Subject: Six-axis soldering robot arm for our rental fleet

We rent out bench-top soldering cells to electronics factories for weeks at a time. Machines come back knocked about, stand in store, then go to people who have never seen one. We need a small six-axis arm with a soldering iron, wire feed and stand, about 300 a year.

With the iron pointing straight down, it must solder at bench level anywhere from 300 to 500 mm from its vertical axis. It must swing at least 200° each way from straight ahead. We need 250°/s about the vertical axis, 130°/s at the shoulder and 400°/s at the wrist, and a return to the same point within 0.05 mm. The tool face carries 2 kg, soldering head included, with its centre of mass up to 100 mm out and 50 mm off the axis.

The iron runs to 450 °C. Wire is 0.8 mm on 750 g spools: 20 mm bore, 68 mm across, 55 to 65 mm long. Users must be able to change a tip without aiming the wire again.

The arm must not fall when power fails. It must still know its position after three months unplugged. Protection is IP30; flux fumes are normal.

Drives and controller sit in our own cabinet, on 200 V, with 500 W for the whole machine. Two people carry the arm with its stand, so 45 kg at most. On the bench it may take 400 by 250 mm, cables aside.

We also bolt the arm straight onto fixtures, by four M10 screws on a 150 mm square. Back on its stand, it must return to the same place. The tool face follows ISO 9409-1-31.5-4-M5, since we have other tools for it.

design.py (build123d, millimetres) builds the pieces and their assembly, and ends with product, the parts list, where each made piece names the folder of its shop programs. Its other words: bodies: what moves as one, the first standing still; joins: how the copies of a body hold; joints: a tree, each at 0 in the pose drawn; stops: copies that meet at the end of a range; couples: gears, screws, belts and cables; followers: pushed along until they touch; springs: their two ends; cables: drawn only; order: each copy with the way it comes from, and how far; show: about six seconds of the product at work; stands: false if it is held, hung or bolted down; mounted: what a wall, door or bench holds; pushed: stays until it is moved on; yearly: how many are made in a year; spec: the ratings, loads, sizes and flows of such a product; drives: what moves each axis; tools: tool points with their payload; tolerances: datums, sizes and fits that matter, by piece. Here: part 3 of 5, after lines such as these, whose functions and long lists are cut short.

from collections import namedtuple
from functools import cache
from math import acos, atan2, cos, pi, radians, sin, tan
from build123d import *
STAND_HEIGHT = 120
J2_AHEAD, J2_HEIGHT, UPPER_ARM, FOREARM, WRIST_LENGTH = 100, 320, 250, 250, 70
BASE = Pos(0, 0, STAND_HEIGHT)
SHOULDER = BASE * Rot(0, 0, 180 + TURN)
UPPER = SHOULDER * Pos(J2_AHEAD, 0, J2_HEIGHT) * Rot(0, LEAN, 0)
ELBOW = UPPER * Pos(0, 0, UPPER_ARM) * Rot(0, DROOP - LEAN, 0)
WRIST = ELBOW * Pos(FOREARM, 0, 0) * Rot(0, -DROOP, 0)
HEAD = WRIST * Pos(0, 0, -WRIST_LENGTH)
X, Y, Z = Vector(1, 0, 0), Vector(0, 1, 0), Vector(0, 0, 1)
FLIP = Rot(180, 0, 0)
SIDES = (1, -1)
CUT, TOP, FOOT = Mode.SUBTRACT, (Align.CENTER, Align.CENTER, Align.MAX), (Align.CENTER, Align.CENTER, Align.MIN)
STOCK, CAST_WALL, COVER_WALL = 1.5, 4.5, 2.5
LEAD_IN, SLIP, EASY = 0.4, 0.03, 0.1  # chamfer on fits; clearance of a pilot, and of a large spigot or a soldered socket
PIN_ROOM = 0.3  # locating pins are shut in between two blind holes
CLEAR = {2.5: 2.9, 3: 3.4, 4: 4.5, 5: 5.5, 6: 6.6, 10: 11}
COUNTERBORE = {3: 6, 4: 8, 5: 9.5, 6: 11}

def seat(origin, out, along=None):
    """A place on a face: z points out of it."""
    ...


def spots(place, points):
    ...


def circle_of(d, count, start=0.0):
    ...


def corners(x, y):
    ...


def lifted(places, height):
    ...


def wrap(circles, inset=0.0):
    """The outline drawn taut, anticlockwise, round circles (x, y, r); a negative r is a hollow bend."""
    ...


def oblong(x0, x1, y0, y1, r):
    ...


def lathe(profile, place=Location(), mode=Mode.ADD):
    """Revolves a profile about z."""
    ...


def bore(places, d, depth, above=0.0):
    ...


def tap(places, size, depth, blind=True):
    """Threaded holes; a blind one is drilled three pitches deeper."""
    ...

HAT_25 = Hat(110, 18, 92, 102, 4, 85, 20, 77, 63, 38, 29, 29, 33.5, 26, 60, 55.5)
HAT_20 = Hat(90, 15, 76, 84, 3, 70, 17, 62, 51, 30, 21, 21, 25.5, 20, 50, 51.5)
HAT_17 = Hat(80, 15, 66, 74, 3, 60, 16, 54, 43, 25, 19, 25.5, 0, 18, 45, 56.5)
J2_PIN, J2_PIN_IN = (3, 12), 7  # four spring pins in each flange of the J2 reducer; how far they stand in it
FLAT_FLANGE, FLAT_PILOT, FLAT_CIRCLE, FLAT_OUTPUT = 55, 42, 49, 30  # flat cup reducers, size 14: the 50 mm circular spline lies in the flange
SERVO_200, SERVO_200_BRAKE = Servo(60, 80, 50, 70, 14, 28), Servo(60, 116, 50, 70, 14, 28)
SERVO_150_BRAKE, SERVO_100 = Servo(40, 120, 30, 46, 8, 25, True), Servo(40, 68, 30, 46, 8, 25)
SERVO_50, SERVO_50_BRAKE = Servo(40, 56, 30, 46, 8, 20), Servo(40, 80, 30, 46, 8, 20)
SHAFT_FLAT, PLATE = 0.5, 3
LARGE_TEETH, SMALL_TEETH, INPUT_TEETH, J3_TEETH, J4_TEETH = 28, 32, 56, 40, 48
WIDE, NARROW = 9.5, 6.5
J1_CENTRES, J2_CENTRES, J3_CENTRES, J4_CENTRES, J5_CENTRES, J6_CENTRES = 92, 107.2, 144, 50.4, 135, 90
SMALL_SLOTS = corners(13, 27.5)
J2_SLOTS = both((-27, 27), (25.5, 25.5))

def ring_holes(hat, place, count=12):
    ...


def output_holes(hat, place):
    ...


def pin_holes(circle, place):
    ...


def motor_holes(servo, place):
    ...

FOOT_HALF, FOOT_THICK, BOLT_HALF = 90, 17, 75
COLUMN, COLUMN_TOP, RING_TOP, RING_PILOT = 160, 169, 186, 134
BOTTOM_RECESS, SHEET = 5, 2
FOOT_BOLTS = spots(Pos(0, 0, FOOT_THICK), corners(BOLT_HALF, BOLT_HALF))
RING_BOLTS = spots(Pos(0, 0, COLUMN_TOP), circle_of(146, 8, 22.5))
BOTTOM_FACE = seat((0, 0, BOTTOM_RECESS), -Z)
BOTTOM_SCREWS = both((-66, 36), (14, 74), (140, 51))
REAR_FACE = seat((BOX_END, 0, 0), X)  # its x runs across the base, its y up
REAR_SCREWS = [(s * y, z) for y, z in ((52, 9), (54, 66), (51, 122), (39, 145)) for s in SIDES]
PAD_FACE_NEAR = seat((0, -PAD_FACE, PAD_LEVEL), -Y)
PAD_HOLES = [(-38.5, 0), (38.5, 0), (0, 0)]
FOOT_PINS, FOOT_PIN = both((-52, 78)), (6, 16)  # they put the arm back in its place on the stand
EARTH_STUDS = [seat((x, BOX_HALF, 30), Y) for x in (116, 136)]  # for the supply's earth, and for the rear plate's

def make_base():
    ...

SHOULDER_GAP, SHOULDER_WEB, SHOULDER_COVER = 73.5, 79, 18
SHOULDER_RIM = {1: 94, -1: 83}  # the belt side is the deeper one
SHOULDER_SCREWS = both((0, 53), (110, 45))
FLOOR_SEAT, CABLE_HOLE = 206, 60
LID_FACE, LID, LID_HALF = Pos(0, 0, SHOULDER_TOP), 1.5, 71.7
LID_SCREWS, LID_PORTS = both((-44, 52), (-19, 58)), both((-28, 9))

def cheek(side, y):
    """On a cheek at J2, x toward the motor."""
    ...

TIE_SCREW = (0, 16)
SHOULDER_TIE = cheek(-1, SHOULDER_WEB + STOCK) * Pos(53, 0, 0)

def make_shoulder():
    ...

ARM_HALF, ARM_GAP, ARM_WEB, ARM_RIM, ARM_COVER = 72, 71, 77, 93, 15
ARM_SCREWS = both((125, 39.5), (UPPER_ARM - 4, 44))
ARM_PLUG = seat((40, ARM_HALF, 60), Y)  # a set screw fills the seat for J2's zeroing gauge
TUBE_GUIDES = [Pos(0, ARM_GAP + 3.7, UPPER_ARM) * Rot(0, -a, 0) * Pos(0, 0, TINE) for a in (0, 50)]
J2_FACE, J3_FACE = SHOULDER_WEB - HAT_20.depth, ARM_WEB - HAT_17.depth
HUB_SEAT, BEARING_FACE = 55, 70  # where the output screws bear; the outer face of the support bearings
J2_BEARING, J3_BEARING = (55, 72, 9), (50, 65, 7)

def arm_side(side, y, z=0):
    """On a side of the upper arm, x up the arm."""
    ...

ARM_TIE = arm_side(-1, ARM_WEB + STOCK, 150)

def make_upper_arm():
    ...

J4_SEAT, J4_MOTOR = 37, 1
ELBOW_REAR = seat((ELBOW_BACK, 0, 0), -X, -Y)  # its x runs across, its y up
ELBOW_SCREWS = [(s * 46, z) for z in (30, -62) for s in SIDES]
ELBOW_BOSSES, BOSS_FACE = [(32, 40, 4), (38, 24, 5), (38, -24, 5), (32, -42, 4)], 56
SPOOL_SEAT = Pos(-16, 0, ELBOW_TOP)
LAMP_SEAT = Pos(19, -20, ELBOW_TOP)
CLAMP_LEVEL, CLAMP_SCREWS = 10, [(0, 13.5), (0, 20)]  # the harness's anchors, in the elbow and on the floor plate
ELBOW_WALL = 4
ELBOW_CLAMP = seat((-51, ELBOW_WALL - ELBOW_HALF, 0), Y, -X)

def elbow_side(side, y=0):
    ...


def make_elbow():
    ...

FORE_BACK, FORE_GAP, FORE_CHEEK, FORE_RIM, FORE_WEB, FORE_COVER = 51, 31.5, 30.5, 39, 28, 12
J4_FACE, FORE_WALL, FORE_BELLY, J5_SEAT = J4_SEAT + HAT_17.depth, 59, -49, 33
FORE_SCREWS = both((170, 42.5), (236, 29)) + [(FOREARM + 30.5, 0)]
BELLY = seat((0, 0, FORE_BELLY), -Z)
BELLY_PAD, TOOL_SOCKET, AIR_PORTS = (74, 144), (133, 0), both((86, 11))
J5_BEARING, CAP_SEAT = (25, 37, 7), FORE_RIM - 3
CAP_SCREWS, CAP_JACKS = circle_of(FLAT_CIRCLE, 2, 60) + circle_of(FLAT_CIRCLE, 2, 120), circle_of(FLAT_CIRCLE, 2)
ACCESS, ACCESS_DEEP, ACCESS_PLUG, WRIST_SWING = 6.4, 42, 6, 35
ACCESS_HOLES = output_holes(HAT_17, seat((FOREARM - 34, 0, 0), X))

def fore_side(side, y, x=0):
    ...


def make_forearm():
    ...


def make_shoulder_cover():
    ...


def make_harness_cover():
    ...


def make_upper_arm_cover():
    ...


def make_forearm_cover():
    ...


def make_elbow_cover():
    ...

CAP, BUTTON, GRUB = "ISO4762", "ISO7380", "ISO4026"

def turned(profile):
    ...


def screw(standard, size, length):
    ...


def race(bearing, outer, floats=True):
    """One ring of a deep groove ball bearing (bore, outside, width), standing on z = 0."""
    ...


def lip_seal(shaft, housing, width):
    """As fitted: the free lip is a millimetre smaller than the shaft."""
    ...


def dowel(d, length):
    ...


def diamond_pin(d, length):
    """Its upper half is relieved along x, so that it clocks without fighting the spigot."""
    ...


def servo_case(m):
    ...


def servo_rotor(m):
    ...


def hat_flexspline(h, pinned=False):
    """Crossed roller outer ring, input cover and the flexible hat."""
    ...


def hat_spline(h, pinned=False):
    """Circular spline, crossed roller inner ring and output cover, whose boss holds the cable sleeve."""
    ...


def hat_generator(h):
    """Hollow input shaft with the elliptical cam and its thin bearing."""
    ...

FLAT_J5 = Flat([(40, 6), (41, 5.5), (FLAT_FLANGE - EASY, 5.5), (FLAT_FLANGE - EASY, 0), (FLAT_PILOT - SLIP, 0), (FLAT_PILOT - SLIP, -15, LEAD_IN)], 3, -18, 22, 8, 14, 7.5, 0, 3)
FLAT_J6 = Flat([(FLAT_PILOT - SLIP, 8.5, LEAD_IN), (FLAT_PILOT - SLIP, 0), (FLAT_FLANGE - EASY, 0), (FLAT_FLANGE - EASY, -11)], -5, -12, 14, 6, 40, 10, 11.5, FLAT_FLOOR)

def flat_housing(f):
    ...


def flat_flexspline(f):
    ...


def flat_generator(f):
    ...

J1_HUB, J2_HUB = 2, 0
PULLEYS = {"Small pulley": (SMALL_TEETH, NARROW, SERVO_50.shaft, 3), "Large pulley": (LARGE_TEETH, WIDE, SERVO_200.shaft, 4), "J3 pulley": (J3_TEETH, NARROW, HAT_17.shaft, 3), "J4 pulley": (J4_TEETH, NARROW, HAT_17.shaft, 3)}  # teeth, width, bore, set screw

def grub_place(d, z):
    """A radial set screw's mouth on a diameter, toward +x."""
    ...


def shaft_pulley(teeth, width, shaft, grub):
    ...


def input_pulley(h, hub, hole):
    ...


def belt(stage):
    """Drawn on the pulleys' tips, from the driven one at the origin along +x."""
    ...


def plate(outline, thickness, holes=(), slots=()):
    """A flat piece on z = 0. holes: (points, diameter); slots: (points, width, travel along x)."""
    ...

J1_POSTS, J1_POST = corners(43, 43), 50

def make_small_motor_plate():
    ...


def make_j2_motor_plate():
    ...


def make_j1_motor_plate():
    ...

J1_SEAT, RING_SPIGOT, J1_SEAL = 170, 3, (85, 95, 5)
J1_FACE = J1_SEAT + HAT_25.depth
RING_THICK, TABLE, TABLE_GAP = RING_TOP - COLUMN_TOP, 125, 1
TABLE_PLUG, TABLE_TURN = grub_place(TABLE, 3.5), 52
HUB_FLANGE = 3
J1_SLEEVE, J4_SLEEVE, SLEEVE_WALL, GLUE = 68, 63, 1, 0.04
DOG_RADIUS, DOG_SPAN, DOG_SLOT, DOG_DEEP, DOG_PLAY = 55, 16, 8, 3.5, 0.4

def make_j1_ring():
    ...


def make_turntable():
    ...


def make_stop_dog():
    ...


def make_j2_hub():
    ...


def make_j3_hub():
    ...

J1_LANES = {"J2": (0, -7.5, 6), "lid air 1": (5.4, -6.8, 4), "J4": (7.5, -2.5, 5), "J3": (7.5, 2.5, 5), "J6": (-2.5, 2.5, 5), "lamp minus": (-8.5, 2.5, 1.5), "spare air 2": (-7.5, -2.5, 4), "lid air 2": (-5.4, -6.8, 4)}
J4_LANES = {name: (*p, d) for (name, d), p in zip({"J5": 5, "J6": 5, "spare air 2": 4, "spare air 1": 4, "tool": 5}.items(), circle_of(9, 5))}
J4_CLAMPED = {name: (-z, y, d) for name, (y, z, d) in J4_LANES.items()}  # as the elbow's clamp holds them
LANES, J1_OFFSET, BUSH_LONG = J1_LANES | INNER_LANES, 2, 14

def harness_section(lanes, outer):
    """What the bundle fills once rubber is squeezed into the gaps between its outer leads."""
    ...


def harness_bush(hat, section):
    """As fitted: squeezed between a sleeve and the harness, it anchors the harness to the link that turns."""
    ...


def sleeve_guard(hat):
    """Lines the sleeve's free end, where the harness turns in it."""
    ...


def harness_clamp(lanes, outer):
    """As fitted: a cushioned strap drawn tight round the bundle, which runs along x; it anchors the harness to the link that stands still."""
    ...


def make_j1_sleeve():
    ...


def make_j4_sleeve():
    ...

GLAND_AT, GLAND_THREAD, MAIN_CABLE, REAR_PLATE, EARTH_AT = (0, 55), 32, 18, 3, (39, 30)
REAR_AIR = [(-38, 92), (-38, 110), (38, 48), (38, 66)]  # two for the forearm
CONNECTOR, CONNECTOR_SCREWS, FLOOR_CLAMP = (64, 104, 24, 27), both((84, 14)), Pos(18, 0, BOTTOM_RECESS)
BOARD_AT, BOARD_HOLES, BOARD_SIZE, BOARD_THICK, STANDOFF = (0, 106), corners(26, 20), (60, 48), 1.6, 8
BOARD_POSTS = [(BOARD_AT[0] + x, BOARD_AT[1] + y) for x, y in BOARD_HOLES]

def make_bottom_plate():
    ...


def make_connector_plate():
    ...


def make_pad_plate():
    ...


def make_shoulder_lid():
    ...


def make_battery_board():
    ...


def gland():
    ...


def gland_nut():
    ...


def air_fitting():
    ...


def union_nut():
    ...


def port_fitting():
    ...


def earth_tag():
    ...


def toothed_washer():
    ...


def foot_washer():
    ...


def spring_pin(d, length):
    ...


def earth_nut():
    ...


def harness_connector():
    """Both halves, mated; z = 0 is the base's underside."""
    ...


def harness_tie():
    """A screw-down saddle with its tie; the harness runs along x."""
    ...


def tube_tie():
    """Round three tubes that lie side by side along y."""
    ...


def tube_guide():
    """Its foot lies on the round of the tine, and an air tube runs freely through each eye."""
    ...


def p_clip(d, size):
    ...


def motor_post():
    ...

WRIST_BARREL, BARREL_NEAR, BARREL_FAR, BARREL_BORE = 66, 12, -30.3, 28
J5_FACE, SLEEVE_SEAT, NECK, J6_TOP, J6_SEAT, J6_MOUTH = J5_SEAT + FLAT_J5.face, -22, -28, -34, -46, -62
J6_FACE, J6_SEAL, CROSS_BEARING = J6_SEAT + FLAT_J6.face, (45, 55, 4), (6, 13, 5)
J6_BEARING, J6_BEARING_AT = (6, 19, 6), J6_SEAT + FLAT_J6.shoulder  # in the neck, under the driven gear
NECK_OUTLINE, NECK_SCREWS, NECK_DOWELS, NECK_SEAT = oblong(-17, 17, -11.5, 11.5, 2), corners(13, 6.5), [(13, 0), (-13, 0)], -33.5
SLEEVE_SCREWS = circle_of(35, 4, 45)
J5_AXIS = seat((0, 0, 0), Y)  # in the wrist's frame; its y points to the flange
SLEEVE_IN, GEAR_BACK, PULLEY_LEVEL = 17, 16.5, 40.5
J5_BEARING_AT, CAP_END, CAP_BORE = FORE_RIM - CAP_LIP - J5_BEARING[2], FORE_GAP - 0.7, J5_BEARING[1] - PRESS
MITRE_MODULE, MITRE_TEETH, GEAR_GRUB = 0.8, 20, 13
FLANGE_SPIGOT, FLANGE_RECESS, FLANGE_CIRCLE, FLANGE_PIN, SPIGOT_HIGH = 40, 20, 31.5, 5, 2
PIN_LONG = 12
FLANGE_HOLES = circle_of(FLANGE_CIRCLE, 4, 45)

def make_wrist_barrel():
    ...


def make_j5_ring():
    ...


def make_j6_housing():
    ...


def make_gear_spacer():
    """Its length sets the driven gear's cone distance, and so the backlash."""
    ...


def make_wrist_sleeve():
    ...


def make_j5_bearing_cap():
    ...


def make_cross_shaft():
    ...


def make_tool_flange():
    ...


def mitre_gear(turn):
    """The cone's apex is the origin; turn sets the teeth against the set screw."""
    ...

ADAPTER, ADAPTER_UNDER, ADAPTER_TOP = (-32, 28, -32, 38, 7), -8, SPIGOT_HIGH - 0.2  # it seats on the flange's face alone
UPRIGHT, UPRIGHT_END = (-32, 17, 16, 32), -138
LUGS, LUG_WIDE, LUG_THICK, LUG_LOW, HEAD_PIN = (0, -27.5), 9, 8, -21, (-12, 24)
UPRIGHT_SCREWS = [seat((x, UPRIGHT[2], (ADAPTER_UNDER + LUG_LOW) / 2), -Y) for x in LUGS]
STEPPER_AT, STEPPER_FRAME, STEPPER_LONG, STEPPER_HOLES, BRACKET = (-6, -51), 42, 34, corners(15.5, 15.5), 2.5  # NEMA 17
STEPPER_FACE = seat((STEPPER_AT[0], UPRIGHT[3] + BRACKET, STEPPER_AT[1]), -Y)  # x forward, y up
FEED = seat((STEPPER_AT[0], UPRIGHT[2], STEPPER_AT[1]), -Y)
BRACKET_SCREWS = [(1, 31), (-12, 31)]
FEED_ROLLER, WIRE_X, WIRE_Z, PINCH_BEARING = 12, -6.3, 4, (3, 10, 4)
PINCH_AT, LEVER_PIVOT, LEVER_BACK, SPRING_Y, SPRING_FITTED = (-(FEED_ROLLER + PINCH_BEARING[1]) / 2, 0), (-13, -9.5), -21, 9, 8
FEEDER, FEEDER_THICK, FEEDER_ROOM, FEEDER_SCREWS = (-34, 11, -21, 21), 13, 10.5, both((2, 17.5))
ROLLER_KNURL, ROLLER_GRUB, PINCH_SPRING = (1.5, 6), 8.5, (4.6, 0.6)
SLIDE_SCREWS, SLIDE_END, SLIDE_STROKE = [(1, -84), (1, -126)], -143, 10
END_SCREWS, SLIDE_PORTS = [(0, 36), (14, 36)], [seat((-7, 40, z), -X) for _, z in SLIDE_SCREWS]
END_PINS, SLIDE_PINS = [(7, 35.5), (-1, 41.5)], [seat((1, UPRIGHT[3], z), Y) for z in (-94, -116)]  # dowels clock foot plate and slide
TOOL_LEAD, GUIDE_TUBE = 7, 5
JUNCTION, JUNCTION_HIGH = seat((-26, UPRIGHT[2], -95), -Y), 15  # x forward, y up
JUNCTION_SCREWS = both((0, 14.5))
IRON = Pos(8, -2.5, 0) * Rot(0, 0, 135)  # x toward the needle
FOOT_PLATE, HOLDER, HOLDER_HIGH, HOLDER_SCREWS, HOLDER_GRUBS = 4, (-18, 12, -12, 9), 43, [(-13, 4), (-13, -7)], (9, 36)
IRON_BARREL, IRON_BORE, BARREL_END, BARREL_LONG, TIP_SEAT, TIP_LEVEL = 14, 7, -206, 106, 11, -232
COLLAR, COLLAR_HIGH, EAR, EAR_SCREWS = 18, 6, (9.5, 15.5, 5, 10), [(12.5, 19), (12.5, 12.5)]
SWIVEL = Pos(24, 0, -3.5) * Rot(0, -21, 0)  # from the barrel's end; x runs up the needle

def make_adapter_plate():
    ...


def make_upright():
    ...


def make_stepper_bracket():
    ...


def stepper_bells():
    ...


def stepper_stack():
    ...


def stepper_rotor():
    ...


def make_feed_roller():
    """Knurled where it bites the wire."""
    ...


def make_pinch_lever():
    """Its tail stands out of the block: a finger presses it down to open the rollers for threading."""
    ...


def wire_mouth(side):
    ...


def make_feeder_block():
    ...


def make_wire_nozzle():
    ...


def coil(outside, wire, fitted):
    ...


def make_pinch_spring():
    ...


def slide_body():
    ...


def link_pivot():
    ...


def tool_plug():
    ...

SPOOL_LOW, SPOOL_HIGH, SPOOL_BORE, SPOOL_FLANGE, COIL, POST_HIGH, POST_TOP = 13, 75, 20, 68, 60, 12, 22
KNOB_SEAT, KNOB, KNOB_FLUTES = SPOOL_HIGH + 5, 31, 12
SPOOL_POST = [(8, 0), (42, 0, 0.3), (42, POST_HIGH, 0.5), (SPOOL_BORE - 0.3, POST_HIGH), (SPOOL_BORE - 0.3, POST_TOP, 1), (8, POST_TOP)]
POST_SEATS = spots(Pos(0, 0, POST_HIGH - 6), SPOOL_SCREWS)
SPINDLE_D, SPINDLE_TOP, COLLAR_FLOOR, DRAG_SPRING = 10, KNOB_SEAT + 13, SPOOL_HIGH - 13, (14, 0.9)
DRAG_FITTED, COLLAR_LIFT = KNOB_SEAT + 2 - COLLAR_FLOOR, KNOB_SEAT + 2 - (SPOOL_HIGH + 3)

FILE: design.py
SPINDLE = [(0, POST_TOP - 12), (8, POST_TOP - 12, 0.8), (8, POST_TOP), (12, POST_TOP), (12, 48), (SPINDLE_D, 48), (SPINDLE_D, KNOB_SEAT), (8, KNOB_SEAT), (8, SPINDLE_TOP, 0.8), (0, SPINDLE_TOP)]
SPINDLE_RELIEFS, RELIEF = [(POST_TOP - 2.5, POST_TOP), (KNOB_SEAT, KNOB_SEAT + 2.5)], 6.2
SPOOL_COLLAR = [(SPINDLE_D + 0.3, COLLAR_FLOOR - 2), (SPOOL_BORE - 0.3, COLLAR_FLOOR - 2, 1), (SPOOL_BORE - 0.3, SPOOL_HIGH), (23, SPOOL_HIGH), (23, SPOOL_HIGH + 3, 0.8), (15, SPOOL_HIGH + 3, 0.3), (15, COLLAR_FLOOR), (SPINDLE_D + 0.3, COLLAR_FLOOR)]
KNOB_HIGH = 17
KNOB_PROFILE = [(8, 0), (11, 0), (11, 2), (17, 2), (21, 7), (KNOB, 7, 0.5), (KNOB, KNOB_HIGH, 1), (8, KNOB_HIGH)]


def make_spool_post():
    with BuildPart() as part:
        lathe(SPOOL_POST)
        bore(POST_SEATS, CLEAR[4], POST_HIGH)
        bore(POST_SEATS, COUNTERBORE[5], 0, above=POST_HIGH)  # open to the rim
    return part.part


def make_spool_spindle():
    with BuildPart() as part:
        lathe(SPINDLE)
        for low, high in SPINDLE_RELIEFS:
            lathe([(RELIEF, low), (9, low), (9, high), (RELIEF, high)], mode=CUT)
    return part.part


def make_spool_collar():
    return turned(SPOOL_COLLAR)


def make_spool_knob():
    with BuildPart() as part:
        lathe(KNOB_PROFILE)
        bore(spots(Pos(0, 0, KNOB_HIGH), circle_of(KNOB + 6.6, KNOB_FLUTES)), 8, 11)
    return part.part


def make_drag_spring():
    return coil(*DRAG_SPRING, DRAG_FITTED)


def drag_washer():
    """The spool runs on it."""
    return turned([(SPOOL_BORE, POST_HIGH), (24, POST_HIGH), (24, SPOOL_LOW), (SPOOL_BORE, SPOOL_LOW)])


def spool():
    low, high = SPOOL_LOW, SPOOL_HIGH
    return turned([(SPOOL_BORE, low), (SPOOL_FLANGE, low, 0.7), (SPOOL_FLANGE, low + 3, 0.7), (26, low + 3), (26, high - 3), (SPOOL_FLANGE, high - 3, 0.7), (SPOOL_FLANGE, high, 0.7), (SPOOL_BORE, high)])


def solder_coil():
    low, high, turns = SPOOL_LOW + 3, SPOOL_HIGH - 3, 28
    ridges = [(COIL - (k % 2 == 0), low + (high - low) * k / (2 * turns)) for k in range(2 * turns + 1)]
    return turned([(26, low)] + ridges + [(26, high)])


def lamp_body():
    return turned([(0, -12), (8, -12), (8, 0), (14, 0), (14, 5, 0.6), (0, 5)])


def lamp_lens():
    with BuildPart() as part:
        with Locations((0, 0, 5)):
            Cylinder(5.5, 8, align=FOOT)
        fillet(part.edges().sort_by(Axis.Z)[-1], 5)
    return part.part


# ---------------------------------------------------------------- stand: z = 0 is the floor
STAND_X, STAND_Y, STAND_TOP, LEG, RAIL, STAND_FOOT = 141, 100, 20, 20, 10, 8
LEG_X, LEG_Y, LEG_LONG = STAND_X - LEG / 2, STAND_Y - LEG / 2, STAND_HEIGHT - STAND_TOP - RAIL - STAND_FOOT
RAIL_HOLES = (-72, 0, 72)
BACK_HOLES, BACK_LONG = (-102, 102), 2 * (STAND_X - LEG)
STAND_SCREWS = [(s * LEG_X, y) for s in SIDES for y in RAIL_HOLES] + [(x, LEG_Y) for x in BACK_HOLES]
PANEL, PANEL_SCREWS = 1.5, (-60, 60)  # the black panel that shuts the stand's back


def make_stand_top():
    top = Pos(0, 0, STAND_TOP)
    with BuildPart() as part:
        extrude(wrap(oblong(-STAND_X, STAND_X, -STAND_Y, STAND_Y, 2)), STAND_TOP, dir=Z)
        bore(spots(top, STAND_SCREWS), CLEAR[6], STAND_TOP)
        bore(spots(top, STAND_SCREWS), COUNTERBORE[6], 8)
        tap(spots(top, corners(BOLT_HALF, BOLT_HALF)), 10, STAND_TOP, blind=False)
        bore(spots(top, FOOT_PINS), FOOT_PIN[0], FOOT_PIN[1] / 2 + PIN_ROOM)
    return part.part


def make_stand_rail():
    with BuildPart() as part:
        Box(LEG, 2 * STAND_Y, RAIL, align=FOOT)
        tap([Pos(0, y, RAIL) for y in RAIL_HOLES], 6, RAIL, blind=False)
    return part.part


def make_back_rail():
    with BuildPart() as part:
        Box(BACK_LONG, LEG, RAIL, align=FOOT)
        tap([Pos(x, 0, RAIL) for x in BACK_HOLES], 6, RAIL, blind=False)
        tap([seat((x, LEG / 2, RAIL / 2), Y) for x in PANEL_SCREWS], 4, 8)
    return part.part


def make_stand_panel():
    """Hangs on the back rail, clear of the welds at its ends; y = 0 is the level of its screws."""
    side, tab, low = STAND_X - 3, BACK_LONG / 2 - 7, 7 - LEG_LONG - RAIL / 2
    half = [(side, low, 2), (side, -RAIL - 2, 2), (tab + 4, 2 - RAIL, -2), (tab, RAIL / 2 + 2, 2)]
    return plate(half + [(-x, y, r) for x, y, r in half[::-1]], PANEL, [([(x, 0) for x in PANEL_SCREWS], CLEAR[4])])


def make_stand_leg():
    with BuildPart() as part:
        with BuildSketch():
            RectangleRounded(LEG, LEG, 3)
            RectangleRounded(LEG - 4, LEG - 4, 1, mode=CUT)
        extrude(amount=LEG_LONG)
    return part.part


def make_stand_foot():
    outline = oblong(-STAND_X - 5, STAND_X + 5, -STAND_Y - 5, STAND_Y + 5, 6)
    return plate(outline, STAND_FOOT, [(corners(LEG_X - 30, LEG_Y - 5), CLEAR[10])], [([(0, 0)], 130, 90)])


# ---------------------------------------------------------------- where each copy stands, and on which body
PLACES, SCREWS = {}, {}


def fit(name, body, *places):
    PLACES.setdefault(name, []).extend((body, p) for p in places)


def fasten(name, body, kind, places):
    SCREWS[name] = kind
    fit(name, body, *places)


# Stand and base
STAND_TOP_AT = Pos(0, 0, STAND_HEIGHT - STAND_TOP)
REAR_OUTSIDE = BASE * REAR_FACE * Pos(0, 0, REAR_PLATE)
BOARD = BASE * REAR_FACE * Pos(*BOARD_AT, REAR_PLATE - STANDOFF) * Rot(0, 180, 0)
fit("Stand foot", "base", Location())
fit("Stand leg", "base", *spots(Pos(0, 0, STAND_FOOT), corners(LEG_X, LEG_Y)))
fit("Stand rail", "base", *[Pos(s * LEG_X, 0, STAND_FOOT + LEG_LONG) for s in SIDES])
fit("Back rail", "base", Pos(0, LEG_Y, STAND_FOOT + LEG_LONG))
fit("Stand top", "base", STAND_TOP_AT)
PANEL_AT = seat((0, STAND_Y, STAND_FOOT + LEG_LONG + RAIL / 2), Y, -X)
fit("Stand panel", "base", PANEL_AT)
fasten("Panel screw", "base", (BUTTON, 4, 8), [PANEL_AT * Pos(x, 0, PANEL) for x in PANEL_SCREWS])
for name, point in zip(("Foot dowel", "Foot diamond pin"), FOOT_PINS):
    fit(name, "base", BASE * Pos(*point, -FOOT_PIN[1] / 2) * Rot(0, 0, 90))
fasten("Stand screw", "base", (CAP, 6, 20), spots(Pos(0, 0, STAND_HEIGHT - 8), STAND_SCREWS))
fit("Tube tie", "base", BASE * seat((-10, -111, -15), (7, 0, 3), Y))
fit("Base", "base", BASE)
fit("Foot washer", "base", *[BASE * p for p in FOOT_BOLTS])
fasten("Foot bolt", "base", (CAP, 10, 35), [BASE * p for p in lifted(FOOT_BOLTS, 2)])
fit("Bottom plate", "base", BASE * BOTTOM_FACE)
fasten("Bottom screw", "base", (BUTTON, 4, 8), spots(BASE * BOTTOM_FACE * Pos(0, 0, SHEET), BOTTOM_SCREWS))
fit("Harness connector", "base", BASE)
fasten("Connector screw", "base", (BUTTON, 3, 8), spots(BASE * BOTTOM_FACE * Pos(0, 0, SHEET), CONNECTOR_SCREWS))
fit("J1 harness clamp", "base", BASE * FLOOR_CLAMP)
fasten("Floor clamp screw", "base", (BUTTON, 3, 8), [p * FLIP for p in spots(BASE * FLOOR_CLAMP * Pos(0, 0, -SHEET), CLAMP_SCREWS)])
fit("Connector plate", "base", BASE * REAR_FACE)
fasten("Rear screw", "base", (BUTTON, 4, 8), spots(REAR_OUTSIDE, REAR_SCREWS))
fit("Cable gland", "base", REAR_OUTSIDE * Pos(*GLAND_AT))
fit("Gland nut", "base", BASE * REAR_FACE * Pos(*GLAND_AT) * FLIP)
fit("Air fitting", "base", *spots(REAR_OUTSIDE, REAR_AIR))
for outside, wall, turn in [(BASE * stud, CAST_WALL, turn) for stud, turn in zip(EARTH_STUDS, (-90, 90))] + [(REAR_OUTSIDE * Pos(*EARTH_AT), REAR_PLATE, 0)]:
    inside = outside * Pos(0, 0, -wall) * FLIP * Rot(0, 0, turn)
    fit("Toothed washer", "base", inside)
    fit("Earth tag", "base", inside * Pos(0, 0, 0.5))
    fit("Earth nut", "base", inside * Pos(0, 0, 1.5))
    fasten("Earth screw", "base", (BUTTON, 4, 12), [outside])
fit("Board standoff", "base", *[p * FLIP for p in spots(REAR_OUTSIDE, BOARD_POSTS)])
fit("Battery board", "base", BOARD)
fasten("Board screw", "base", (CAP, 3, 8), spots(BOARD * Pos(0, 0, BOARD_THICK), BOARD_HOLES))
fit("Pad plate", "base", BASE * PAD_FACE_NEAR)
fasten("Pad screw", "base", (BUTTON, 5, 8), spots(BASE * PAD_FACE_NEAR * Pos(0, 0, SHEET), PAD_HOLES[:2]))
fit("J1 ring", "base", BASE * Pos(0, 0, COLUMN_TOP))
fasten("J1 ring screw", "base", (CAP, 5, 20), [BASE * p for p in lifted(RING_BOLTS, RING_THICK - 5.5)])
fit("J1 seal", "base", BASE * Pos(0, 0, RING_TOP - J1_SEAL[2]))
POST_FACE = BASE * seat((0, 0, COLUMN_TOP - RING_SPIGOT), -Z)
fit("Motor post", "base", *spots(POST_FACE, J1_POSTS))
fasten("Post screw", "base", (CAP, 5, 10), spots(POST_FACE * Pos(0, 0, J1_POST + PLATE), J1_POSTS))

# Links and their covers
TABLE_AT = SHOULDER * Pos(0, 0, J1_FACE) * Rot(0, 0, TABLE_TURN)
DOG_AT = BASE * Pos(0, 0, RING_TOP - DOG_DEEP) * Rot(0, 0, TABLE_TURN)
fit("Stop dog", "stop dog", DOG_AT)
fit("Turntable", "shoulder", TABLE_AT)
fasten("Turntable screw", "shoulder", (CAP, 5, 8), [TABLE_AT * TABLE_PLUG * Pos(0, 0, -5.5)])  # fills the seat for the zeroing gauge
fit("Shoulder", "shoulder", SHOULDER)
fit("Shoulder lid", "shoulder", SHOULDER * LID_FACE)
fasten("Lid screw", "shoulder", (BUTTON, 3, 8), spots(SHOULDER * LID_FACE * Pos(0, 0, LID), LID_SCREWS))
fit("Air fitting", "shoulder", *spots(SHOULDER * LID_FACE * Pos(0, 0, LID), LID_PORTS))
fit("Union nut", "shoulder", *[p * FLIP for p in spots(SHOULDER * LID_FACE, LID_PORTS)])
fit("Upper arm", "upper arm", UPPER)
fasten("Gauge plug", "upper arm", (GRUB, 5, 5), [UPPER * ARM_PLUG * Pos(0, 0, -0.3)])
fit("Air tube guide", "upper arm", *[UPPER * p for p in TUBE_GUIDES])
fasten("Tube guide screw", "upper arm", (BUTTON, 3, 8), [UPPER * p for p in lifted(TUBE_GUIDES, 3)])
fit("Elbow", "elbow", ELBOW)
fit("Forearm", "forearm", ELBOW)
for s in SIDES:
    for name, body, rim, points, size, length, level in (
        ("Shoulder cover" if s > 0 else "Harness cover", "shoulder", SHOULDER * cheek(s, SHOULDER_RIM[s]), SHOULDER_SCREWS, 4, 10, 4),
        ("Upper arm cover", "upper arm", UPPER * arm_side(s, ARM_RIM), ARM_SCREWS, 3, 10, 4),
        ("Forearm cover", "forearm", ELBOW * fore_side(s, FORE_RIM), FORE_SCREWS, 3, 16, FORE_COVER - 3),
    ):
        fit(name, body, rim)
        fasten(f"{name} screw", body, (CAP, size, length), spots(rim * Pos(0, 0, level), points))
for body, place in (("shoulder", SHOULDER * SHOULDER_TIE), ("upper arm", UPPER * ARM_TIE)):
    fit("Harness tie", body, place)
    fasten("Tie screw", body, (BUTTON, 3, 8), [place * Pos(*TIE_SCREW, 2.5)])
fit("J4 harness clamp", "elbow", ELBOW * ELBOW_CLAMP)
fasten("Elbow clamp screw", "elbow", (BUTTON, 3, 10), [p * FLIP for p in spots(ELBOW * ELBOW_CLAMP * Pos(0, 0, -ELBOW_WALL), CLAMP_SCREWS)])
fit("Elbow cover", "elbow", ELBOW * ELBOW_REAR)
fasten("Elbow cover screw", "elbow", (CAP, 3, 10), spots(ELBOW * ELBOW_REAR * Pos(0, 0, 4), ELBOW_SCREWS))
for x, z, size in ELBOW_BOSSES:
    fasten(f"M{size} boss screw", "elbow", (CAP, size, 6), [ELBOW * seat((x, BOSS_FACE, z), Y)])
GUIDE_CLIP = ELBOW * seat((ELBOW_BOSSES[0][0], -BOSS_FACE, ELBOW_BOSSES[0][1]), -Y)
fit("Guide tube clip", "elbow", GUIDE_CLIP)
fasten("Guide clip screw", "elbow", (BUTTON, 4, 8), [GUIDE_CLIP * Pos(0, 0, 2)])
fit("Lamp", "elbow", ELBOW * LAMP_SEAT)
fit("Lamp lens", "elbow", ELBOW * LAMP_SEAT)
fit("Air fitting", "forearm", *spots(ELBOW * BELLY, AIR_PORTS))
for hole in ACCESS_HOLES:
    wall = FOREARM - (WRIST_BARREL / 2 + (abs(hole.position.Z) + ACCESS / 2) * sin(radians(WRIST_SWING))) / cos(radians(WRIST_SWING))
    fit("Access plug", "forearm", ELBOW * hole * Pos(0, 0, wall - hole.position.X - ACCESS_PLUG))
fit("Tool plug", "forearm", ELBOW * BELLY * Pos(*TOOL_SOCKET) * Rot(0, 0, -20))

# Hollow reducers: the fixed link and its seat, the driven link and the same seat in its frame, the ring screws' length, the output screws' grip and length
J4_RING = seat((J4_SEAT, 0, 0), -X, -Z)
HATS = {
    "J1": (HAT_25, "base", BASE * seat((0, 0, J1_SEAT), -Z), "shoulder", SHOULDER * seat((0, 0, J1_SEAT), -Z), 25, FLOOR_SEAT - J1_FACE, 25),
    "J2": (HAT_20, "shoulder", SHOULDER * cheek(1, SHOULDER_WEB), "upper arm", UPPER * arm_side(1, SHOULDER_WEB), 20, J2_FACE - HUB_SEAT, 12),
    "J3": (HAT_17, "upper arm", UPPER * arm_side(1, ARM_WEB, UPPER_ARM) * Rot(0, 0, 180), "elbow", ELBOW * elbow_side(1, ARM_WEB), 20, J3_FACE - HUB_SEAT, 12),
    "J4": (HAT_17, "elbow", ELBOW * J4_RING, "forearm", ELBOW * J4_RING, 25, FORE_WALL - J4_FACE, 12),
}
for j, (hat, fixed, ring, driven, output, ring_length, grip, out_length) in HATS.items():
    fit(f"{j} flexspline", fixed, ring)
    fit(f"{j} circular spline", driven, output)
    fit(f"{j} wave generator", f"{j} input", ring)
    fasten(f"{j} reducer screw", fixed, (CAP, hat.screw, ring_length), ring_holes(hat, ring * Pos(0, 0, hat.thick)))
    fasten(f"{j} output screw", driven, (CAP, hat.screw, out_length), output_holes(hat, output * Pos(0, 0, -hat.depth - grip) * FLIP))
    if j in ("J1", "J4"):
        fit(f"{j} sleeve", driven, output * Pos(0, 0, hat.tip - hat.length))
        fit(f"{j} sleeve guard", driven, output * Pos(0, 0, hat.tip - hat.length + (J1_SLEEVE if j == "J1" else J4_SLEEVE)))
    if j == "J2":
        fit("J2 ring pin", fixed, *pin_holes(hat.ring_circle, ring * Pos(0, 0, J2_PIN_IN - J2_PIN[1])))
        fit("J2 output pin", driven, *pin_holes(hat.out_circle, output * Pos(0, 0, J2_PIN_IN - hat.depth) * FLIP))
    if hat.shaft_circle:
        fasten(f"{j} pulley screw", f"{j} input", (CAP, 3, 10), spots(ring * Pos(0, 0, hat.tip + 4), circle_of(hat.shaft_circle, 4)))
J1_BUSH_AT, J4_BUSH_AT = J1_FACE - BUSH_LONG, J4_SEAT - HAT_17.tip + HAT_17.length - BUSH_LONG
fit("J1 harness bush", "shoulder", SHOULDER * seat((0, 0, J1_FACE), -Z, Y))
fit("J4 harness bush", "forearm", ELBOW * seat((J4_BUSH_AT, 0, 0), X))

for j, hat, bearing, fixed, place, web, driven in (("J2", HAT_20, J2_BEARING, "shoulder", SHOULDER * cheek(-1, SHOULDER_WEB), SHOULDER_WEB, "upper arm"), ("J3", HAT_17, J3_BEARING, "upper arm", UPPER * arm_side(-1, ARM_WEB, UPPER_ARM), ARM_WEB, "elbow")):
    fit(f"{j} hub", fixed, place)
    fasten(f"{j} hub screw", fixed, (CAP, 3, 8), ring_holes(hat, place * Pos(0, 0, HUB_FLANGE), 6))
    fit(f"{j} bearing inner", fixed, place * Pos(0, 0, BEARING_FACE - web - bearing[2]))
    fit(f"{j} bearing outer", driven, place * Pos(0, 0, BEARING_FACE - web - bearing[2]))

# Wrist
J5_MOUNT, J6_MOUNT = ELBOW * fore_side(1, J5_SEAT, FOREARM) * Rot(0, 0, 180), WRIST * Pos(0, 0, J6_SEAT)
CROSS, J6_GEAR = WRIST * seat((0, 0, 0), -Y, -Z), WRIST * seat((0, 0, 0), -Z, -Y)
J6_INPUT = WRIST * seat((0, 0, J6_SEAT), Z, -Y)
fit("Wrist barrel", "wrist", WRIST * J5_AXIS)
fit("J5 ring", "forearm", ELBOW * fore_side(1, FORE_CHEEK, FOREARM))
fit("J5 reducer housing", "forearm", J5_MOUNT)
fit("J5 flexspline", "wrist", WRIST * J5_AXIS * Pos(0, 0, J5_SEAT))
fit("J5 wave generator", "J5 input", J5_MOUNT)
fasten("J5 reducer screw", "forearm", (CAP, 3, 12), spots(J5_MOUNT * Pos(0, 0, FLAT_J5.flange), circle_of(FLAT_CIRCLE, 6, 30)))
fasten("J5 output screw", "wrist", (CAP, 3, 8), spots(WRIST * seat((0, BARREL_NEAR, 0), -Y), circle_of(FLAT_J5.out_circle, 6)))
fit("J6 housing", "wrist", WRIST)
fit("Neck dowel", "wrist", *spots(WRIST * Pos(0, 0, NECK - 3.5), NECK_DOWELS))
fasten("Neck screw", "wrist", (CAP, 3, 12), spots(WRIST * seat((0, 0, NECK_SEAT), -Z), NECK_SCREWS))
fit("J6 reducer housing", "wrist", J6_MOUNT)
fit("J6 flexspline", "flange", J6_MOUNT)
fit("J6 wave generator", "J6 input", J6_INPUT)
fit("J6 bearing inner", "J6 input", WRIST * Pos(0, 0, J6_BEARING_AT))
fit("J6 bearing outer", "wrist", WRIST * Pos(0, 0, J6_BEARING_AT))
fit("Gear spacer", "J6 input", WRIST)
fasten("J6 reducer screw", "wrist", (CAP, 3, 10), spots(J6_MOUNT * Pos(0, 0, FLAT_J6.flange) * FLIP, circle_of(FLAT_CIRCLE, 6, 30)))
fit("J6 seal", "wrist", WRIST * Pos(0, 0, J6_MOUTH))
fit("Tool flange", "flange", HEAD)
fasten("Flange screw", "flange", (CAP, 3, 8), spots(HEAD * Pos(0, 0, 9) * FLIP, circle_of(FLAT_J6.out_circle, 6)))
fit("Wrist sleeve", "wrist", CROSS)
fasten("Sleeve screw", "wrist", (CAP, 3, 10), spots(CROSS * Pos(0, 0, 26), SLEEVE_SCREWS))
CAP_AT = ELBOW * fore_side(-1, 0, FOREARM)
fit("J5 bearing cap", "forearm", CAP_AT)
fasten("J5 cap screw", "forearm", (CAP, 3, 8), spots(CAP_AT * Pos(0, 0, FORE_RIM), CAP_SCREWS))
fit("J5 bearing inner", "wrist", CROSS * Pos(0, 0, J5_BEARING_AT))
fit("J5 bearing outer", "forearm", CROSS * Pos(0, 0, J5_BEARING_AT))
fit("Cross shaft", "cross shaft", CROSS)
for z in (SLEEVE_IN, FORE_RIM - CROSS_BEARING[2]):
    fit("Cross bearing inner", "cross shaft", CROSS * Pos(0, 0, z))
    fit("Cross bearing outer", "wrist", CROSS * Pos(0, 0, z))
for name, body, place in (("Driving mitre gear", "cross shaft", CROSS), ("Driven mitre gear", "J6 input", J6_GEAR)):
    fit(name, body, place)
    fasten("Gear set screw", body, (GRUB, 3, 3), [place * grub_place(6 - 2 * SHAFT_FLAT + 6, GEAR_GRUB)])

# Belt stages. plane: where the teeth begin on the driven pulley, x toward the motor; drop: from there to the motor's flange
Stage = namedtuple("Stage", "body plane centres servo drop driven driving width")
STAGES = {
    "J1": Stage("base", HATS["J1"][2] * Pos(0, 0, HAT_25.tip), J1_CENTRES, SERVO_200, -28, INPUT_TEETH, LARGE_TEETH, WIDE),
    "J2": Stage("shoulder", HATS["J2"][2] * Pos(0, 0, 19), J2_CENTRES, SERVO_200_BRAKE, 19, INPUT_TEETH, LARGE_TEETH, WIDE),
    "J3": Stage("upper arm", HATS["J3"][2] * Pos(0, 0, 19), J3_CENTRES, SERVO_150_BRAKE, 19, J3_TEETH, SMALL_TEETH, NARROW),
    "J4": Stage("elbow", HATS["J4"][2] * Pos(0, 0, 19), J4_CENTRES, SERVO_100, -20, J4_TEETH, SMALL_TEETH, NARROW),
    "J5": Stage("forearm", J5_MOUNT * Pos(0, 0, PULLEY_LEVEL - J5_SEAT), J5_CENTRES, SERVO_50_BRAKE, 12.5, SMALL_TEETH, SMALL_TEETH, NARROW),
    "J6": Stage("forearm", ELBOW * fore_side(-1, PULLEY_LEVEL, FOREARM) * Rot(0, 0, 180), J6_CENTRES, SERVO_50, 12.5, SMALL_TEETH, SMALL_TEETH, NARROW),
}
MOTORS = {}
for j, stage in STAGES.items():
    large = stage.servo.frame == 60
    MOTORS[j] = motor = stage.plane * Pos(stage.centres, 0, -stage.drop) * (FLIP if stage.drop < 0 else Location())
    case = motor * Rot(0, 0, {"J1": -90, "J2": 45, "J4": -90, "J5": 90, "J6": -90}.get(j, 0))  # each socket faces its lead
    wheel = stage.plane * Pos(stage.centres, 0, stage.width) * FLIP
    fit(f"{j} motor", stage.body, case)
    fit(f"{j} rotor", f"{j} rotor", motor)
    fit(f"{j} belt", stage.body, stage.plane)
    fit("Large pulley" if large else "Small pulley", f"{j} rotor", wheel)
    fasten("Large set screw" if large else "Long set screw", f"{j} rotor", (GRUB, 4, 5) if large else (GRUB, 3, 8), [wheel * grub_place(stage.servo.shaft - 2 * SHAFT_FLAT + (10 if large else 16), stage.width / 2)])
    fasten(f"{j} motor screw", stage.body, (CAP, 4, 8), motor_holes(stage.servo, case * Pos(0, 0, PLATE)))
    if j == "J1":
        fit("J1 motor plate", stage.body, motor * Pos(-stage.centres, 0, 0))
    else:
        fit("J2 motor plate" if large else "Small motor plate", stage.body, motor)
        heads = motor * (FLIP if stage.drop < 0 else Pos(0, 0, PLATE))
        fasten(f"{j} plate screw", stage.body, (CAP, 4 if large else 3, 8), spots(heads, J2_SLOTS if large else SMALL_SLOTS))
    if j < "J5":
        fit(f"{j} pulley", f"{j} input", stage.plane)
for body, wheel in (("J5 input", STAGES["J5"].plane), ("cross shaft", CROSS * Pos(0, 0, PULLEY_LEVEL))):
    fit("Small pulley", body, wheel)
    fit("Long set screw", body, wheel * grub_place(8 - 2 * SHAFT_FLAT + 16, NARROW / 2))
for j in ("J3", "J4"):
    fasten("Short set screw", f"{j} input", (GRUB, 3, 5), [STAGES[j].plane * grub_place(HAT_17.shaft - 2 * SHAFT_FLAT + 10, NARROW / 2)])

# Spool
SPOOL = ELBOW * SPOOL_SEAT
for name in ("Spool post", "Spool spindle", "Drag washer"):
    fit(name, "elbow", SPOOL)
fit("Spool collar", "collar", SPOOL)
fit("Drag spring", "elbow", SPOOL * Pos(0, 0, COLLAR_FLOOR))
fit("Spool knob", "elbow", SPOOL * Pos(0, 0, KNOB_SEAT))
fasten("Spool post screw", "elbow", (CAP, 4, 12), [SPOOL * p for p in POST_SEATS])
fit("Spool", "spool", SPOOL)
fit("Solder coil", "spool", SPOOL)

# Head
FEEDER_AT, IRON_END = HEAD * FEED, HEAD * IRON * Pos(0, 0, BARREL_END)

HOLDER_AT, FOOT_AT, NEEDLE_AXIS = HEAD * IRON * Pos(0, 0, SLIDE_END), HEAD * Pos(0, 0, SLIDE_END - FOOT_PLATE), IRON_END * SWIVEL * Rot(0, 90, 0)
for name in ("Adapter plate", "Upright", "Slide body"):
    fit(name, "flange", HEAD)
fit("Diamond pin", "flange", HEAD * Pos(FLANGE_CIRCLE / 2, 0, -PIN_LONG / 2), HEAD * Pos(*HEAD_PIN, ADAPTER_UNDER - PIN_LONG / 2) * Rot(0, 0, 90))
fasten("Adapter screw", "flange", (CAP, 5, 10), spots(HEAD * seat((0, 0, ADAPTER_UNDER + 5.2), -Z), FLANGE_HOLES))
fasten("Upright screw", "flange", (CAP, 4, 16), [HEAD * p for p in lifted(UPRIGHT_SCREWS, LUG_THICK)])
for name in ("Stepper bracket", "Stepper", "Stepper stack"):
    fit(name, "flange", HEAD * STEPPER_FACE)
fasten("Bracket screw", "flange", (BUTTON, 3, 8), [p * FLIP for p in spots(HEAD * STEPPER_FACE, BRACKET_SCREWS)])
fasten("Stepper screw", "flange", (CAP, 3, 20), spots(FEEDER_AT * Pos(0, 0, -3.5), STEPPER_HOLES))
fit("Stepper rotor", "feed roller", HEAD * STEPPER_FACE)
fit("Feed roller", "feed roller", FEEDER_AT)
fasten("Roller set screw", "feed roller", (GRUB, 3, 3), [FEEDER_AT * grub_place(5 - 2 * SHAFT_FLAT + 6, ROLLER_GRUB)])
fit("Lever dowel", "flange", FEEDER_AT * Pos(*LEVER_PIVOT, -6.2))
fit("Pinch lever", "lever", FEEDER_AT)
fit("Pinch bearing inner", "lever", FEEDER_AT * Pos(*PINCH_AT, 2))
fit("Pinch bearing outer", "pinch roller", FEEDER_AT * Pos(*PINCH_AT, 2))
fasten("Pinch screw", "lever", (BUTTON, 3, 8), [FEEDER_AT * Pos(*PINCH_AT, 2) * FLIP])
fit("Feeder block", "flange", FEEDER_AT)
fit("Wire nozzle", "flange", *[FEEDER_AT * wire_mouth(s) for s in SIDES])
fasten("Feeder screw", "flange", (CAP, 3, 20), spots(FEEDER_AT * Pos(0, 0, FEEDER_THICK), FEEDER_SCREWS))
SPRING_AT = FEEDER_AT * seat((LEVER_BACK, SPRING_Y, 5), -X)
fit("Pinch spring", "flange", SPRING_AT)
fasten("Pressure screw", "flange", (GRUB, 6, 6), [SPRING_AT * Pos(0, 0, SPRING_FITTED + 6)])
fasten("Slide screw", "flange", (CAP, 3, 20), [HEAD * seat((x, UPRIGHT[2] + 3.5, z), -Y) for x, z in SLIDE_SCREWS])
fit("Slide dowel", "flange", *[HEAD * p for p in lifted(SLIDE_PINS, -4.5)])
fit("Port fitting", "flange", HEAD * SLIDE_PORTS[0])
fit("Port elbow", "flange", HEAD * SLIDE_PORTS[1] * Rot(0, 0, -60))
fit("Head connector", "flange", HEAD * JUNCTION)
fasten("Head connector screw", "flange", (CAP, 3, 20), spots(HEAD * JUNCTION * Pos(0, 0, JUNCTION_HIGH), JUNCTION_SCREWS))
fit("Slide table", "iron", HEAD)
fit("Foot plate", "iron", FOOT_AT)
fasten("Foot plate screw", "iron", (CAP, 3, 8), [p * FLIP for p in spots(FOOT_AT, END_SCREWS)])
fit("Foot plate dowel", "iron", *spots(FOOT_AT * Pos(0, 0, 1), END_PINS))
fit("Iron holder", "iron", HOLDER_AT)
fasten("Holder screw", "iron", (CAP, 3, 10), [p * FLIP for p in spots(FOOT_AT * IRON, HOLDER_SCREWS)])
fasten("Holder set screw", "iron", (GRUB, 5, 5), [HOLDER_AT * seat((0, -IRON_BARREL / 2 - 5, z), -Y) for z in HOLDER_GRUBS])
for name in ("Iron barrel", "Tip nut", "Tip", "Heater", "Heater socket", "Needle collar"):
    fit(name, "iron", IRON_END)
fasten("Collar set screw", "iron", (GRUB, 3, 4), [IRON_END * seat((0, IRON_BARREL / 2 + 4, COLLAR_HIGH / 2), Y)])
LINK_AT = IRON_END * seat((0, EAR[2], 0), -Y)
fit("Needle link", "iron", LINK_AT)
fasten("Link screw", "iron", (CAP, 3, 6), spots(LINK_AT * Pos(0, 0, SHEET), EAR_SCREWS))
fit("Needle swivel", "iron", IRON_END * SWIVEL)
fasten("Swivel screw", "iron", (BUTTON, 3, 8), [LINK_AT * Pos(*link_pivot()) * FLIP])
fit("Needle holder", "iron", NEEDLE_AXIS)
fasten("Needle screw", "iron", (CAP, 2.5, 6), [IRON_END * SWIVEL * Pos(0, 0, 2 + 6 - SLIP / 2)])
fit("Needle", "iron", IRON_END * SWIVEL * Pos(3, 0, 0) * Rot(90, 0, 0))


def copies(name, piece):
    return [place * piece for _, place in PLACES[name]]


def screws(name):
    return copies(name, screw(*SCREWS[name]))


if __name__ == "__main__":
    assembly = Compound(children=[
        *copies("Stand foot", make_stand_foot()),  # Stand foot
        *copies("Stand leg", make_stand_leg()),  # Stand leg
        *copies("Stand rail", make_stand_rail()),  # Stand rail
        *copies("Back rail", make_back_rail()),  # Back rail
        *copies("Stand top", make_stand_top()),  # Stand top
        *copies("Stand panel", make_stand_panel()),  # Stand panel
        *screws("Panel screw"),  # Panel screw
        *copies("Foot dowel", dowel(*FOOT_PIN)),  # Foot dowel
        *copies("Foot diamond pin", diamond_pin(*FOOT_PIN)),  # Foot diamond pin
        *screws("Stand screw"),  # Stand screw
        *copies("Tube tie", tube_tie()),  # Tube tie
        *copies("Base", make_base()),  # Base
        *copies("Foot washer", foot_washer()),  # Foot washer
        *screws("Foot bolt"),  # Foot bolt
        *copies("Bottom plate", make_bottom_plate()),  # Bottom plate
        *screws("Bottom screw"),  # Bottom screw
        *copies("Harness connector", harness_connector()),  # Harness connector
        *screws("Connector screw"),  # Connector screw
        *copies("J1 harness clamp", harness_clamp(LANES, J1_LANES)),  # J1 harness clamp
        *screws("Floor clamp screw"),  # Floor clamp screw
        *copies("Connector plate", make_connector_plate()),  # Connector plate
        *screws("Rear screw"),  # Rear screw
        *copies("Cable gland", gland()),  # Cable gland
        *copies("Gland nut", gland_nut()),  # Gland nut
        *copies("Air fitting", air_fitting()),  # Air fitting
        *copies("Toothed washer", toothed_washer()),  # Toothed washer
        *copies("Earth tag", earth_tag()),  # Earth tag
        *copies("Earth nut", earth_nut()),  # Earth nut
        *screws("Earth screw"),  # Earth screw
        *copies("Board standoff", turned([(3, 0), (4.2, 0), (4.2, STANDOFF), (3, STANDOFF)])),  # Board standoff
        *copies("Battery board", make_battery_board()),  # Battery board
        *screws("Board screw"),  # Board screw
        *copies("Pad plate", make_pad_plate()),  # Pad plate
        *screws("Pad screw"),  # Pad screw
        *copies("J1 ring", make_j1_ring()),  # J1 ring
        *screws("J1 ring screw"),  # J1 ring screw
        *copies("J1 seal", lip_seal(*J1_SEAL)),  # J1 seal
        *copies("Motor post", motor_post()),  # Motor post
        *screws("Post screw"),  # Post screw
        *copies("Stop dog", make_stop_dog()),  # Stop dog
        *copies("Turntable", make_turntable()),  # Turntable
        *screws("Turntable screw"),  # Turntable screw
        *copies("Shoulder", make_shoulder()),  # Shoulder
        *copies("Shoulder lid", make_shoulder_lid()),  # Shoulder lid
        *screws("Lid screw"),  # Lid screw
        *copies("Union nut", union_nut()),  # Union nut
        *copies("Upper arm", make_upper_arm()),  # Upper arm
        *screws("Gauge plug"),  # Gauge plug
        *copies("Air tube guide", tube_guide()),  # Air tube guide
        *screws("Tube guide screw"),  # Tube guide screw
        *copies("Elbow", make_elbow()),  # Elbow
        *copies("Forearm", make_forearm()),  # Forearm
        *copies("Shoulder cover", make_shoulder_cover()),  # Shoulder cover
        *screws("Shoulder cover screw"),  # Shoulder cover screw
        *copies("Upper arm cover", make_upper_arm_cover()),  # Upper arm cover
        *screws("Upper arm cover screw"),  # Upper arm cover screw
        *copies("Forearm cover", make_forearm_cover()),  # Forearm cover
        *screws("Forearm cover screw"),  # Forearm cover screw
        *copies("Harness cover", make_harness_cover()),  # Harness cover
        *screws("Harness cover screw"),  # Harness cover screw
        *copies("Harness tie", harness_tie()),  # Harness tie
        *screws("Tie screw"),  # Tie screw
        *copies("J4 harness clamp", harness_clamp(J4_CLAMPED, J4_CLAMPED)),  # J4 harness clamp
        *screws("Elbow clamp screw"),  # Elbow clamp screw
        *copies("Elbow cover", make_elbow_cover()),  # Elbow cover
        *screws("Elbow cover screw"),  # Elbow cover screw
        *screws("M4 boss screw"),  # M4 boss screw
        *screws("M5 boss screw"),  # M5 boss screw
        *copies("Guide tube clip", p_clip(GUIDE_TUBE, 4)),  # Guide tube clip
        *screws("Guide clip screw"),  # Guide clip screw
        *copies("Lamp", lamp_body()),  # Lamp
        *copies("Lamp lens", lamp_lens()),  # Lamp lens
        *copies("Access plug", dowel(ACCESS + EASY, ACCESS_PLUG)),  # Access plug
        *copies("Tool plug", tool_plug()),  # Tool plug
        *copies("J1 flexspline", hat_flexspline(HAT_25)),  # J1 flexspline
        *copies("J1 circular spline", hat_spline(HAT_25)),  # J1 circular spline
        *copies("J1 wave generator", hat_generator(HAT_25)),  # J1 wave generator
        *screws("J1 reducer screw"),  # J1 reducer screw
        *screws("J1 output screw"),  # J1 output screw
        *copies("J1 sleeve", make_j1_sleeve()),  # J1 sleeve
        *copies("J1 sleeve guard", sleeve_guard(HAT_25)),  # J1 sleeve guard
        *copies("J1 harness bush", harness_bush(HAT_25, Pos(0, J1_OFFSET) * harness_section(LANES, J1_LANES))),  # J1 harness bush
        *screws("J1 pulley screw"),  # J1 pulley screw
        *copies("J2 flexspline", hat_flexspline(HAT_20, pinned=True)),  # J2 flexspline
        *copies("J2 circular spline", hat_spline(HAT_20, pinned=True)),  # J2 circular spline
        *copies("J2 wave generator", hat_generator(HAT_20)),  # J2 wave generator
        *screws("J2 reducer screw"),  # J2 reducer screw
        *screws("J2 output screw"),  # J2 output screw
        *copies("J2 ring pin", spring_pin(*J2_PIN)),  # J2 ring pin
        *copies("J2 output pin", spring_pin(*J2_PIN)),  # J2 output pin
        *screws("J2 pulley screw"),  # J2 pulley screw
        *copies("J3 flexspline", hat_flexspline(HAT_17)),  # J3 flexspline
        *copies("J3 circular spline", hat_spline(HAT_17)),  # J3 circular spline
        *copies("J3 wave generator", hat_generator(HAT_17)),  # J3 wave generator
        *screws("J3 reducer screw"),  # J3 reducer screw
        *screws("J3 output screw"),  # J3 output screw
        *copies("J4 flexspline", hat_flexspline(HAT_17)),  # J4 flexspline
        *copies("J4 circular spline", hat_spline(HAT_17)),  # J4 circular spline
        *copies("J4 wave generator", hat_generator(HAT_17)),  # J4 wave generator
        *screws("J4 reducer screw"),  # J4 reducer screw
        *screws("J4 output screw"),  # J4 output screw
        *copies("J4 sleeve", make_j4_sleeve()),  # J4 sleeve
        *copies("J4 sleeve guard", sleeve_guard(HAT_17)),  # J4 sleeve guard
        *copies("J4 harness bush", harness_bush(HAT_17, harness_section(J4_LANES, J4_LANES))),  # J4 harness bush
        *copies("J2 hub", make_j2_hub()),  # J2 hub
        *screws("J2 hub screw"),  # J2 hub screw
        *copies("J2 bearing inner", race(J2_BEARING, False)),  # J2 bearing inner
        *copies("J2 bearing outer", race(J2_BEARING, True)),  # J2 bearing outer
        *copies("J3 hub", make_j3_hub()),  # J3 hub
        *screws("J3 hub screw"),  # J3 hub screw
        *copies("J3 bearing inner", race(J3_BEARING, False)),  # J3 bearing inner
        *copies("J3 bearing outer", race(J3_BEARING, True)),  # J3 bearing outer
        *copies("Wrist barrel", make_wrist_barrel()),  # Wrist barrel
        *copies("J5 ring", make_j5_ring()),  # J5 ring
        *copies("J5 reducer housing", flat_housing(FLAT_J5)),  # J5 reducer housing
        *copies("J5 flexspline", flat_flexspline(FLAT_J5)),  # J5 flexspline
        *copies("J5 wave generator", flat_generator(FLAT_J5)),  # J5 wave generator
        *screws("J5 reducer screw"),  # J5 reducer screw
        *screws("J5 output screw"),  # J5 output screw
        *copies("J6 housing", make_j6_housing()),  # J6 housing
        *copies("Neck dowel", dowel(3, 8)),  # Neck dowel
        *screws("Neck screw"),  # Neck screw
        *copies("J6 reducer housing", flat_housing(FLAT_J6)),  # J6 reducer housing
        *copies("J6 flexspline", flat_flexspline(FLAT_J6)),  # J6 flexspline
        *copies("J6 wave generator", flat_generator(FLAT_J6)),  # J6 wave generator
        *copies("J6 bearing inner", race(J6_BEARING, False)),  # J6 bearing inner
        *copies("J6 bearing outer", race(J6_BEARING, True)),  # J6 bearing outer
        *copies("Gear spacer", make_gear_spacer()),  # Gear spacer
        *screws("J6 reducer screw"),  # J6 reducer screw
        *copies("J6 seal", lip_seal(*J6_SEAL)),  # J6 seal
        *copies("Tool flange", make_tool_flange()),  # Tool flange
        *screws("Flange screw"),  # Flange screw
        *copies("Wrist sleeve", make_wrist_sleeve()),  # Wrist sleeve
        *screws("Sleeve screw"),  # Sleeve screw
        *copies("J5 bearing cap", make_j5_bearing_cap()),  # J5 bearing cap
        *screws("J5 cap screw"),  # J5 cap screw
        *copies("J5 bearing inner", race(J5_BEARING, False)),  # J5 bearing inner
        *copies("J5 bearing outer", race(J5_BEARING, True)),  # J5 bearing outer
        *copies("Cross shaft", make_cross_shaft()),  # Cross shaft
        *copies("Cross bearing inner", race(CROSS_BEARING, False)),  # Cross bearing inner
        *copies("Cross bearing outer", race(CROSS_BEARING, True)),  # Cross bearing outer
        *copies("Driving mitre gear", mitre_gear(0)),  # Driving mitre gear
        *screws("Gear set screw"),  # Gear set screw
        *copies("Driven mitre gear", mitre_gear(180 / MITRE_TEETH)),  # Driven mitre gear
        *copies("J1 motor", servo_case(STAGES["J1"].servo)),  # J1 motor
        *copies("J1 rotor", servo_rotor(STAGES["J1"].servo)),  # J1 rotor
        *copies("J1 belt", belt(STAGES["J1"])),  # J1 belt
        *copies("Large pulley", shaft_pulley(*PULLEYS["Large pulley"])),  # Large pulley
        *screws("Large set screw"),  # Large set screw
        *screws("J1 motor screw"),  # J1 motor screw
        *copies("J1 motor plate", make_j1_motor_plate()),  # J1 motor plate
        *copies("J1 pulley", input_pulley(HAT_25, J1_HUB, HAT_25.hollow)),  # J1 pulley
        *copies("J2 motor", servo_case(STAGES["J2"].servo)),  # J2 motor
        *copies("J2 rotor", servo_rotor(STAGES["J2"].servo)),  # J2 rotor
        *copies("J2 belt", belt(STAGES["J2"])),  # J2 belt
        *screws("J2 motor screw"),  # J2 motor screw
        *copies("J2 motor plate", make_j2_motor_plate()),  # J2 motor plate
        *screws("J2 plate screw"),  # J2 plate screw
        *copies("J2 pulley", input_pulley(HAT_20, J2_HUB, 16)),  # J2 pulley
        *copies("J3 motor", servo_case(STAGES["J3"].servo)),  # J3 motor
        *copies("J3 rotor", servo_rotor(STAGES["J3"].servo)),  # J3 rotor
        *copies("J3 belt", belt(STAGES["J3"])),  # J3 belt
        *copies("Small pulley", shaft_pulley(*PULLEYS["Small pulley"])),  # Small pulley
        *screws("Long set screw"),  # Long set screw
        *screws("J3 motor screw"),  # J3 motor screw
        *copies("Small motor plate", make_small_motor_plate()),  # Small motor plate
        *screws("J3 plate screw"),  # J3 plate screw
        *copies("J3 pulley", shaft_pulley(*PULLEYS["J3 pulley"])),  # J3 pulley
        *copies("J4 motor", servo_case(STAGES["J4"].servo)),  # J4 motor
        *copies("J4 rotor", servo_rotor(STAGES["J4"].servo)),  # J4 rotor
        *copies("J4 belt", belt(STAGES["J4"])),  # J4 belt
        *screws("J4 motor screw"),  # J4 motor screw
        *screws("J4 plate screw"),  # J4 plate screw
        *copies("J4 pulley", shaft_pulley(*PULLEYS["J4 pulley"])),  # J4 pulley
        *copies("J5 motor", servo_case(STAGES["J5"].servo)),  # J5 motor
        *copies("J5 rotor", servo_rotor(STAGES["J5"].servo)),  # J5 rotor
        *copies("J5 belt", belt(STAGES["J5"])),  # J5 belt
        *screws("J5 motor screw"),  # J5 motor screw
        *screws("J5 plate screw"),  # J5 plate screw
        *copies("J6 motor", servo_case(STAGES["J6"].servo)),  # J6 motor
        *copies("J6 rotor", servo_rotor(STAGES["J6"].servo)),  # J6 rotor
        *copies("J6 belt", belt(STAGES["J6"])),  # J6 belt
        *screws("J6 motor screw"),  # J6 motor screw
        *screws("J6 plate screw"),  # J6 plate screw
        *screws("Short set screw"),  # Short set screw
        *copies("Spool post", make_spool_post()),  # Spool post
        *copies("Spool spindle", make_spool_spindle()),  # Spool spindle
        *copies("Spool collar", make_spool_collar()),  # Spool collar
        *copies("Drag washer", drag_washer()),  # Drag washer
        *copies("Drag spring", make_drag_spring()),  # Drag spring
        *copies("Spool knob", make_spool_knob()),  # Spool knob
        *screws("Spool post screw"),  # Spool post screw
        *copies("Spool", spool()),  # Spool
        *copies("Solder coil", solder_coil()),  # Solder coil
        *copies("Adapter plate", make_adapter_plate()),  # Adapter plate
        *copies("Upright", make_upright()),  # Upright
        *copies("Slide body", slide_body()),  # Slide body
        *copies("Diamond pin", diamond_pin(FLANGE_PIN, PIN_LONG)),  # Diamond pin
        *screws("Adapter screw"),  # Adapter screw
        *screws("Upright screw"),  # Upright screw
        *copies("Stepper bracket", make_stepper_bracket()),  # Stepper bracket
        *copies("Stepper", stepper_bells()),  # Stepper
        *copies("Stepper stack", stepper_stack()),  # Stepper stack
        *screws("Bracket screw"),  # Bracket screw
        *screws("Stepper screw"),  # Stepper screw
        *copies("Stepper rotor", stepper_rotor()),  # Stepper rotor
        *copies("Feed roller", make_feed_roller()),  # Feed roller
        *screws("Roller set screw"),  # Roller set screw
        *copies("Lever dowel", dowel(3, 16)),  # Lever dowel
        *copies("Pinch lever", make_pinch_lever()),  # Pinch lever
        *copies("Pinch bearing inner", race(PINCH_BEARING, False, floats=False)),  # Pinch bearing inner
        *copies("Pinch bearing outer", race(PINCH_BEARING, True, floats=False)),  # Pinch bearing outer
        *screws("Pinch screw"),  # Pinch screw
        *copies("Feeder block", make_feeder_block()),  # Feeder block
        *copies("Wire nozzle", make_wire_nozzle()),  # Wire nozzle
        *screws("Feeder screw"),  # Feeder screw
        *copies("Pinch spring", make_pinch_spring()),  # Pinch spring
        *screws("Pressure screw"),  # Pressure screw
        *screws("Slide screw"),  # Slide screw
        *copies("Slide dowel", dowel(3, 8)),  # Slide dowel

        *copies("Port fitting", port_fitting()),  # Port fitting
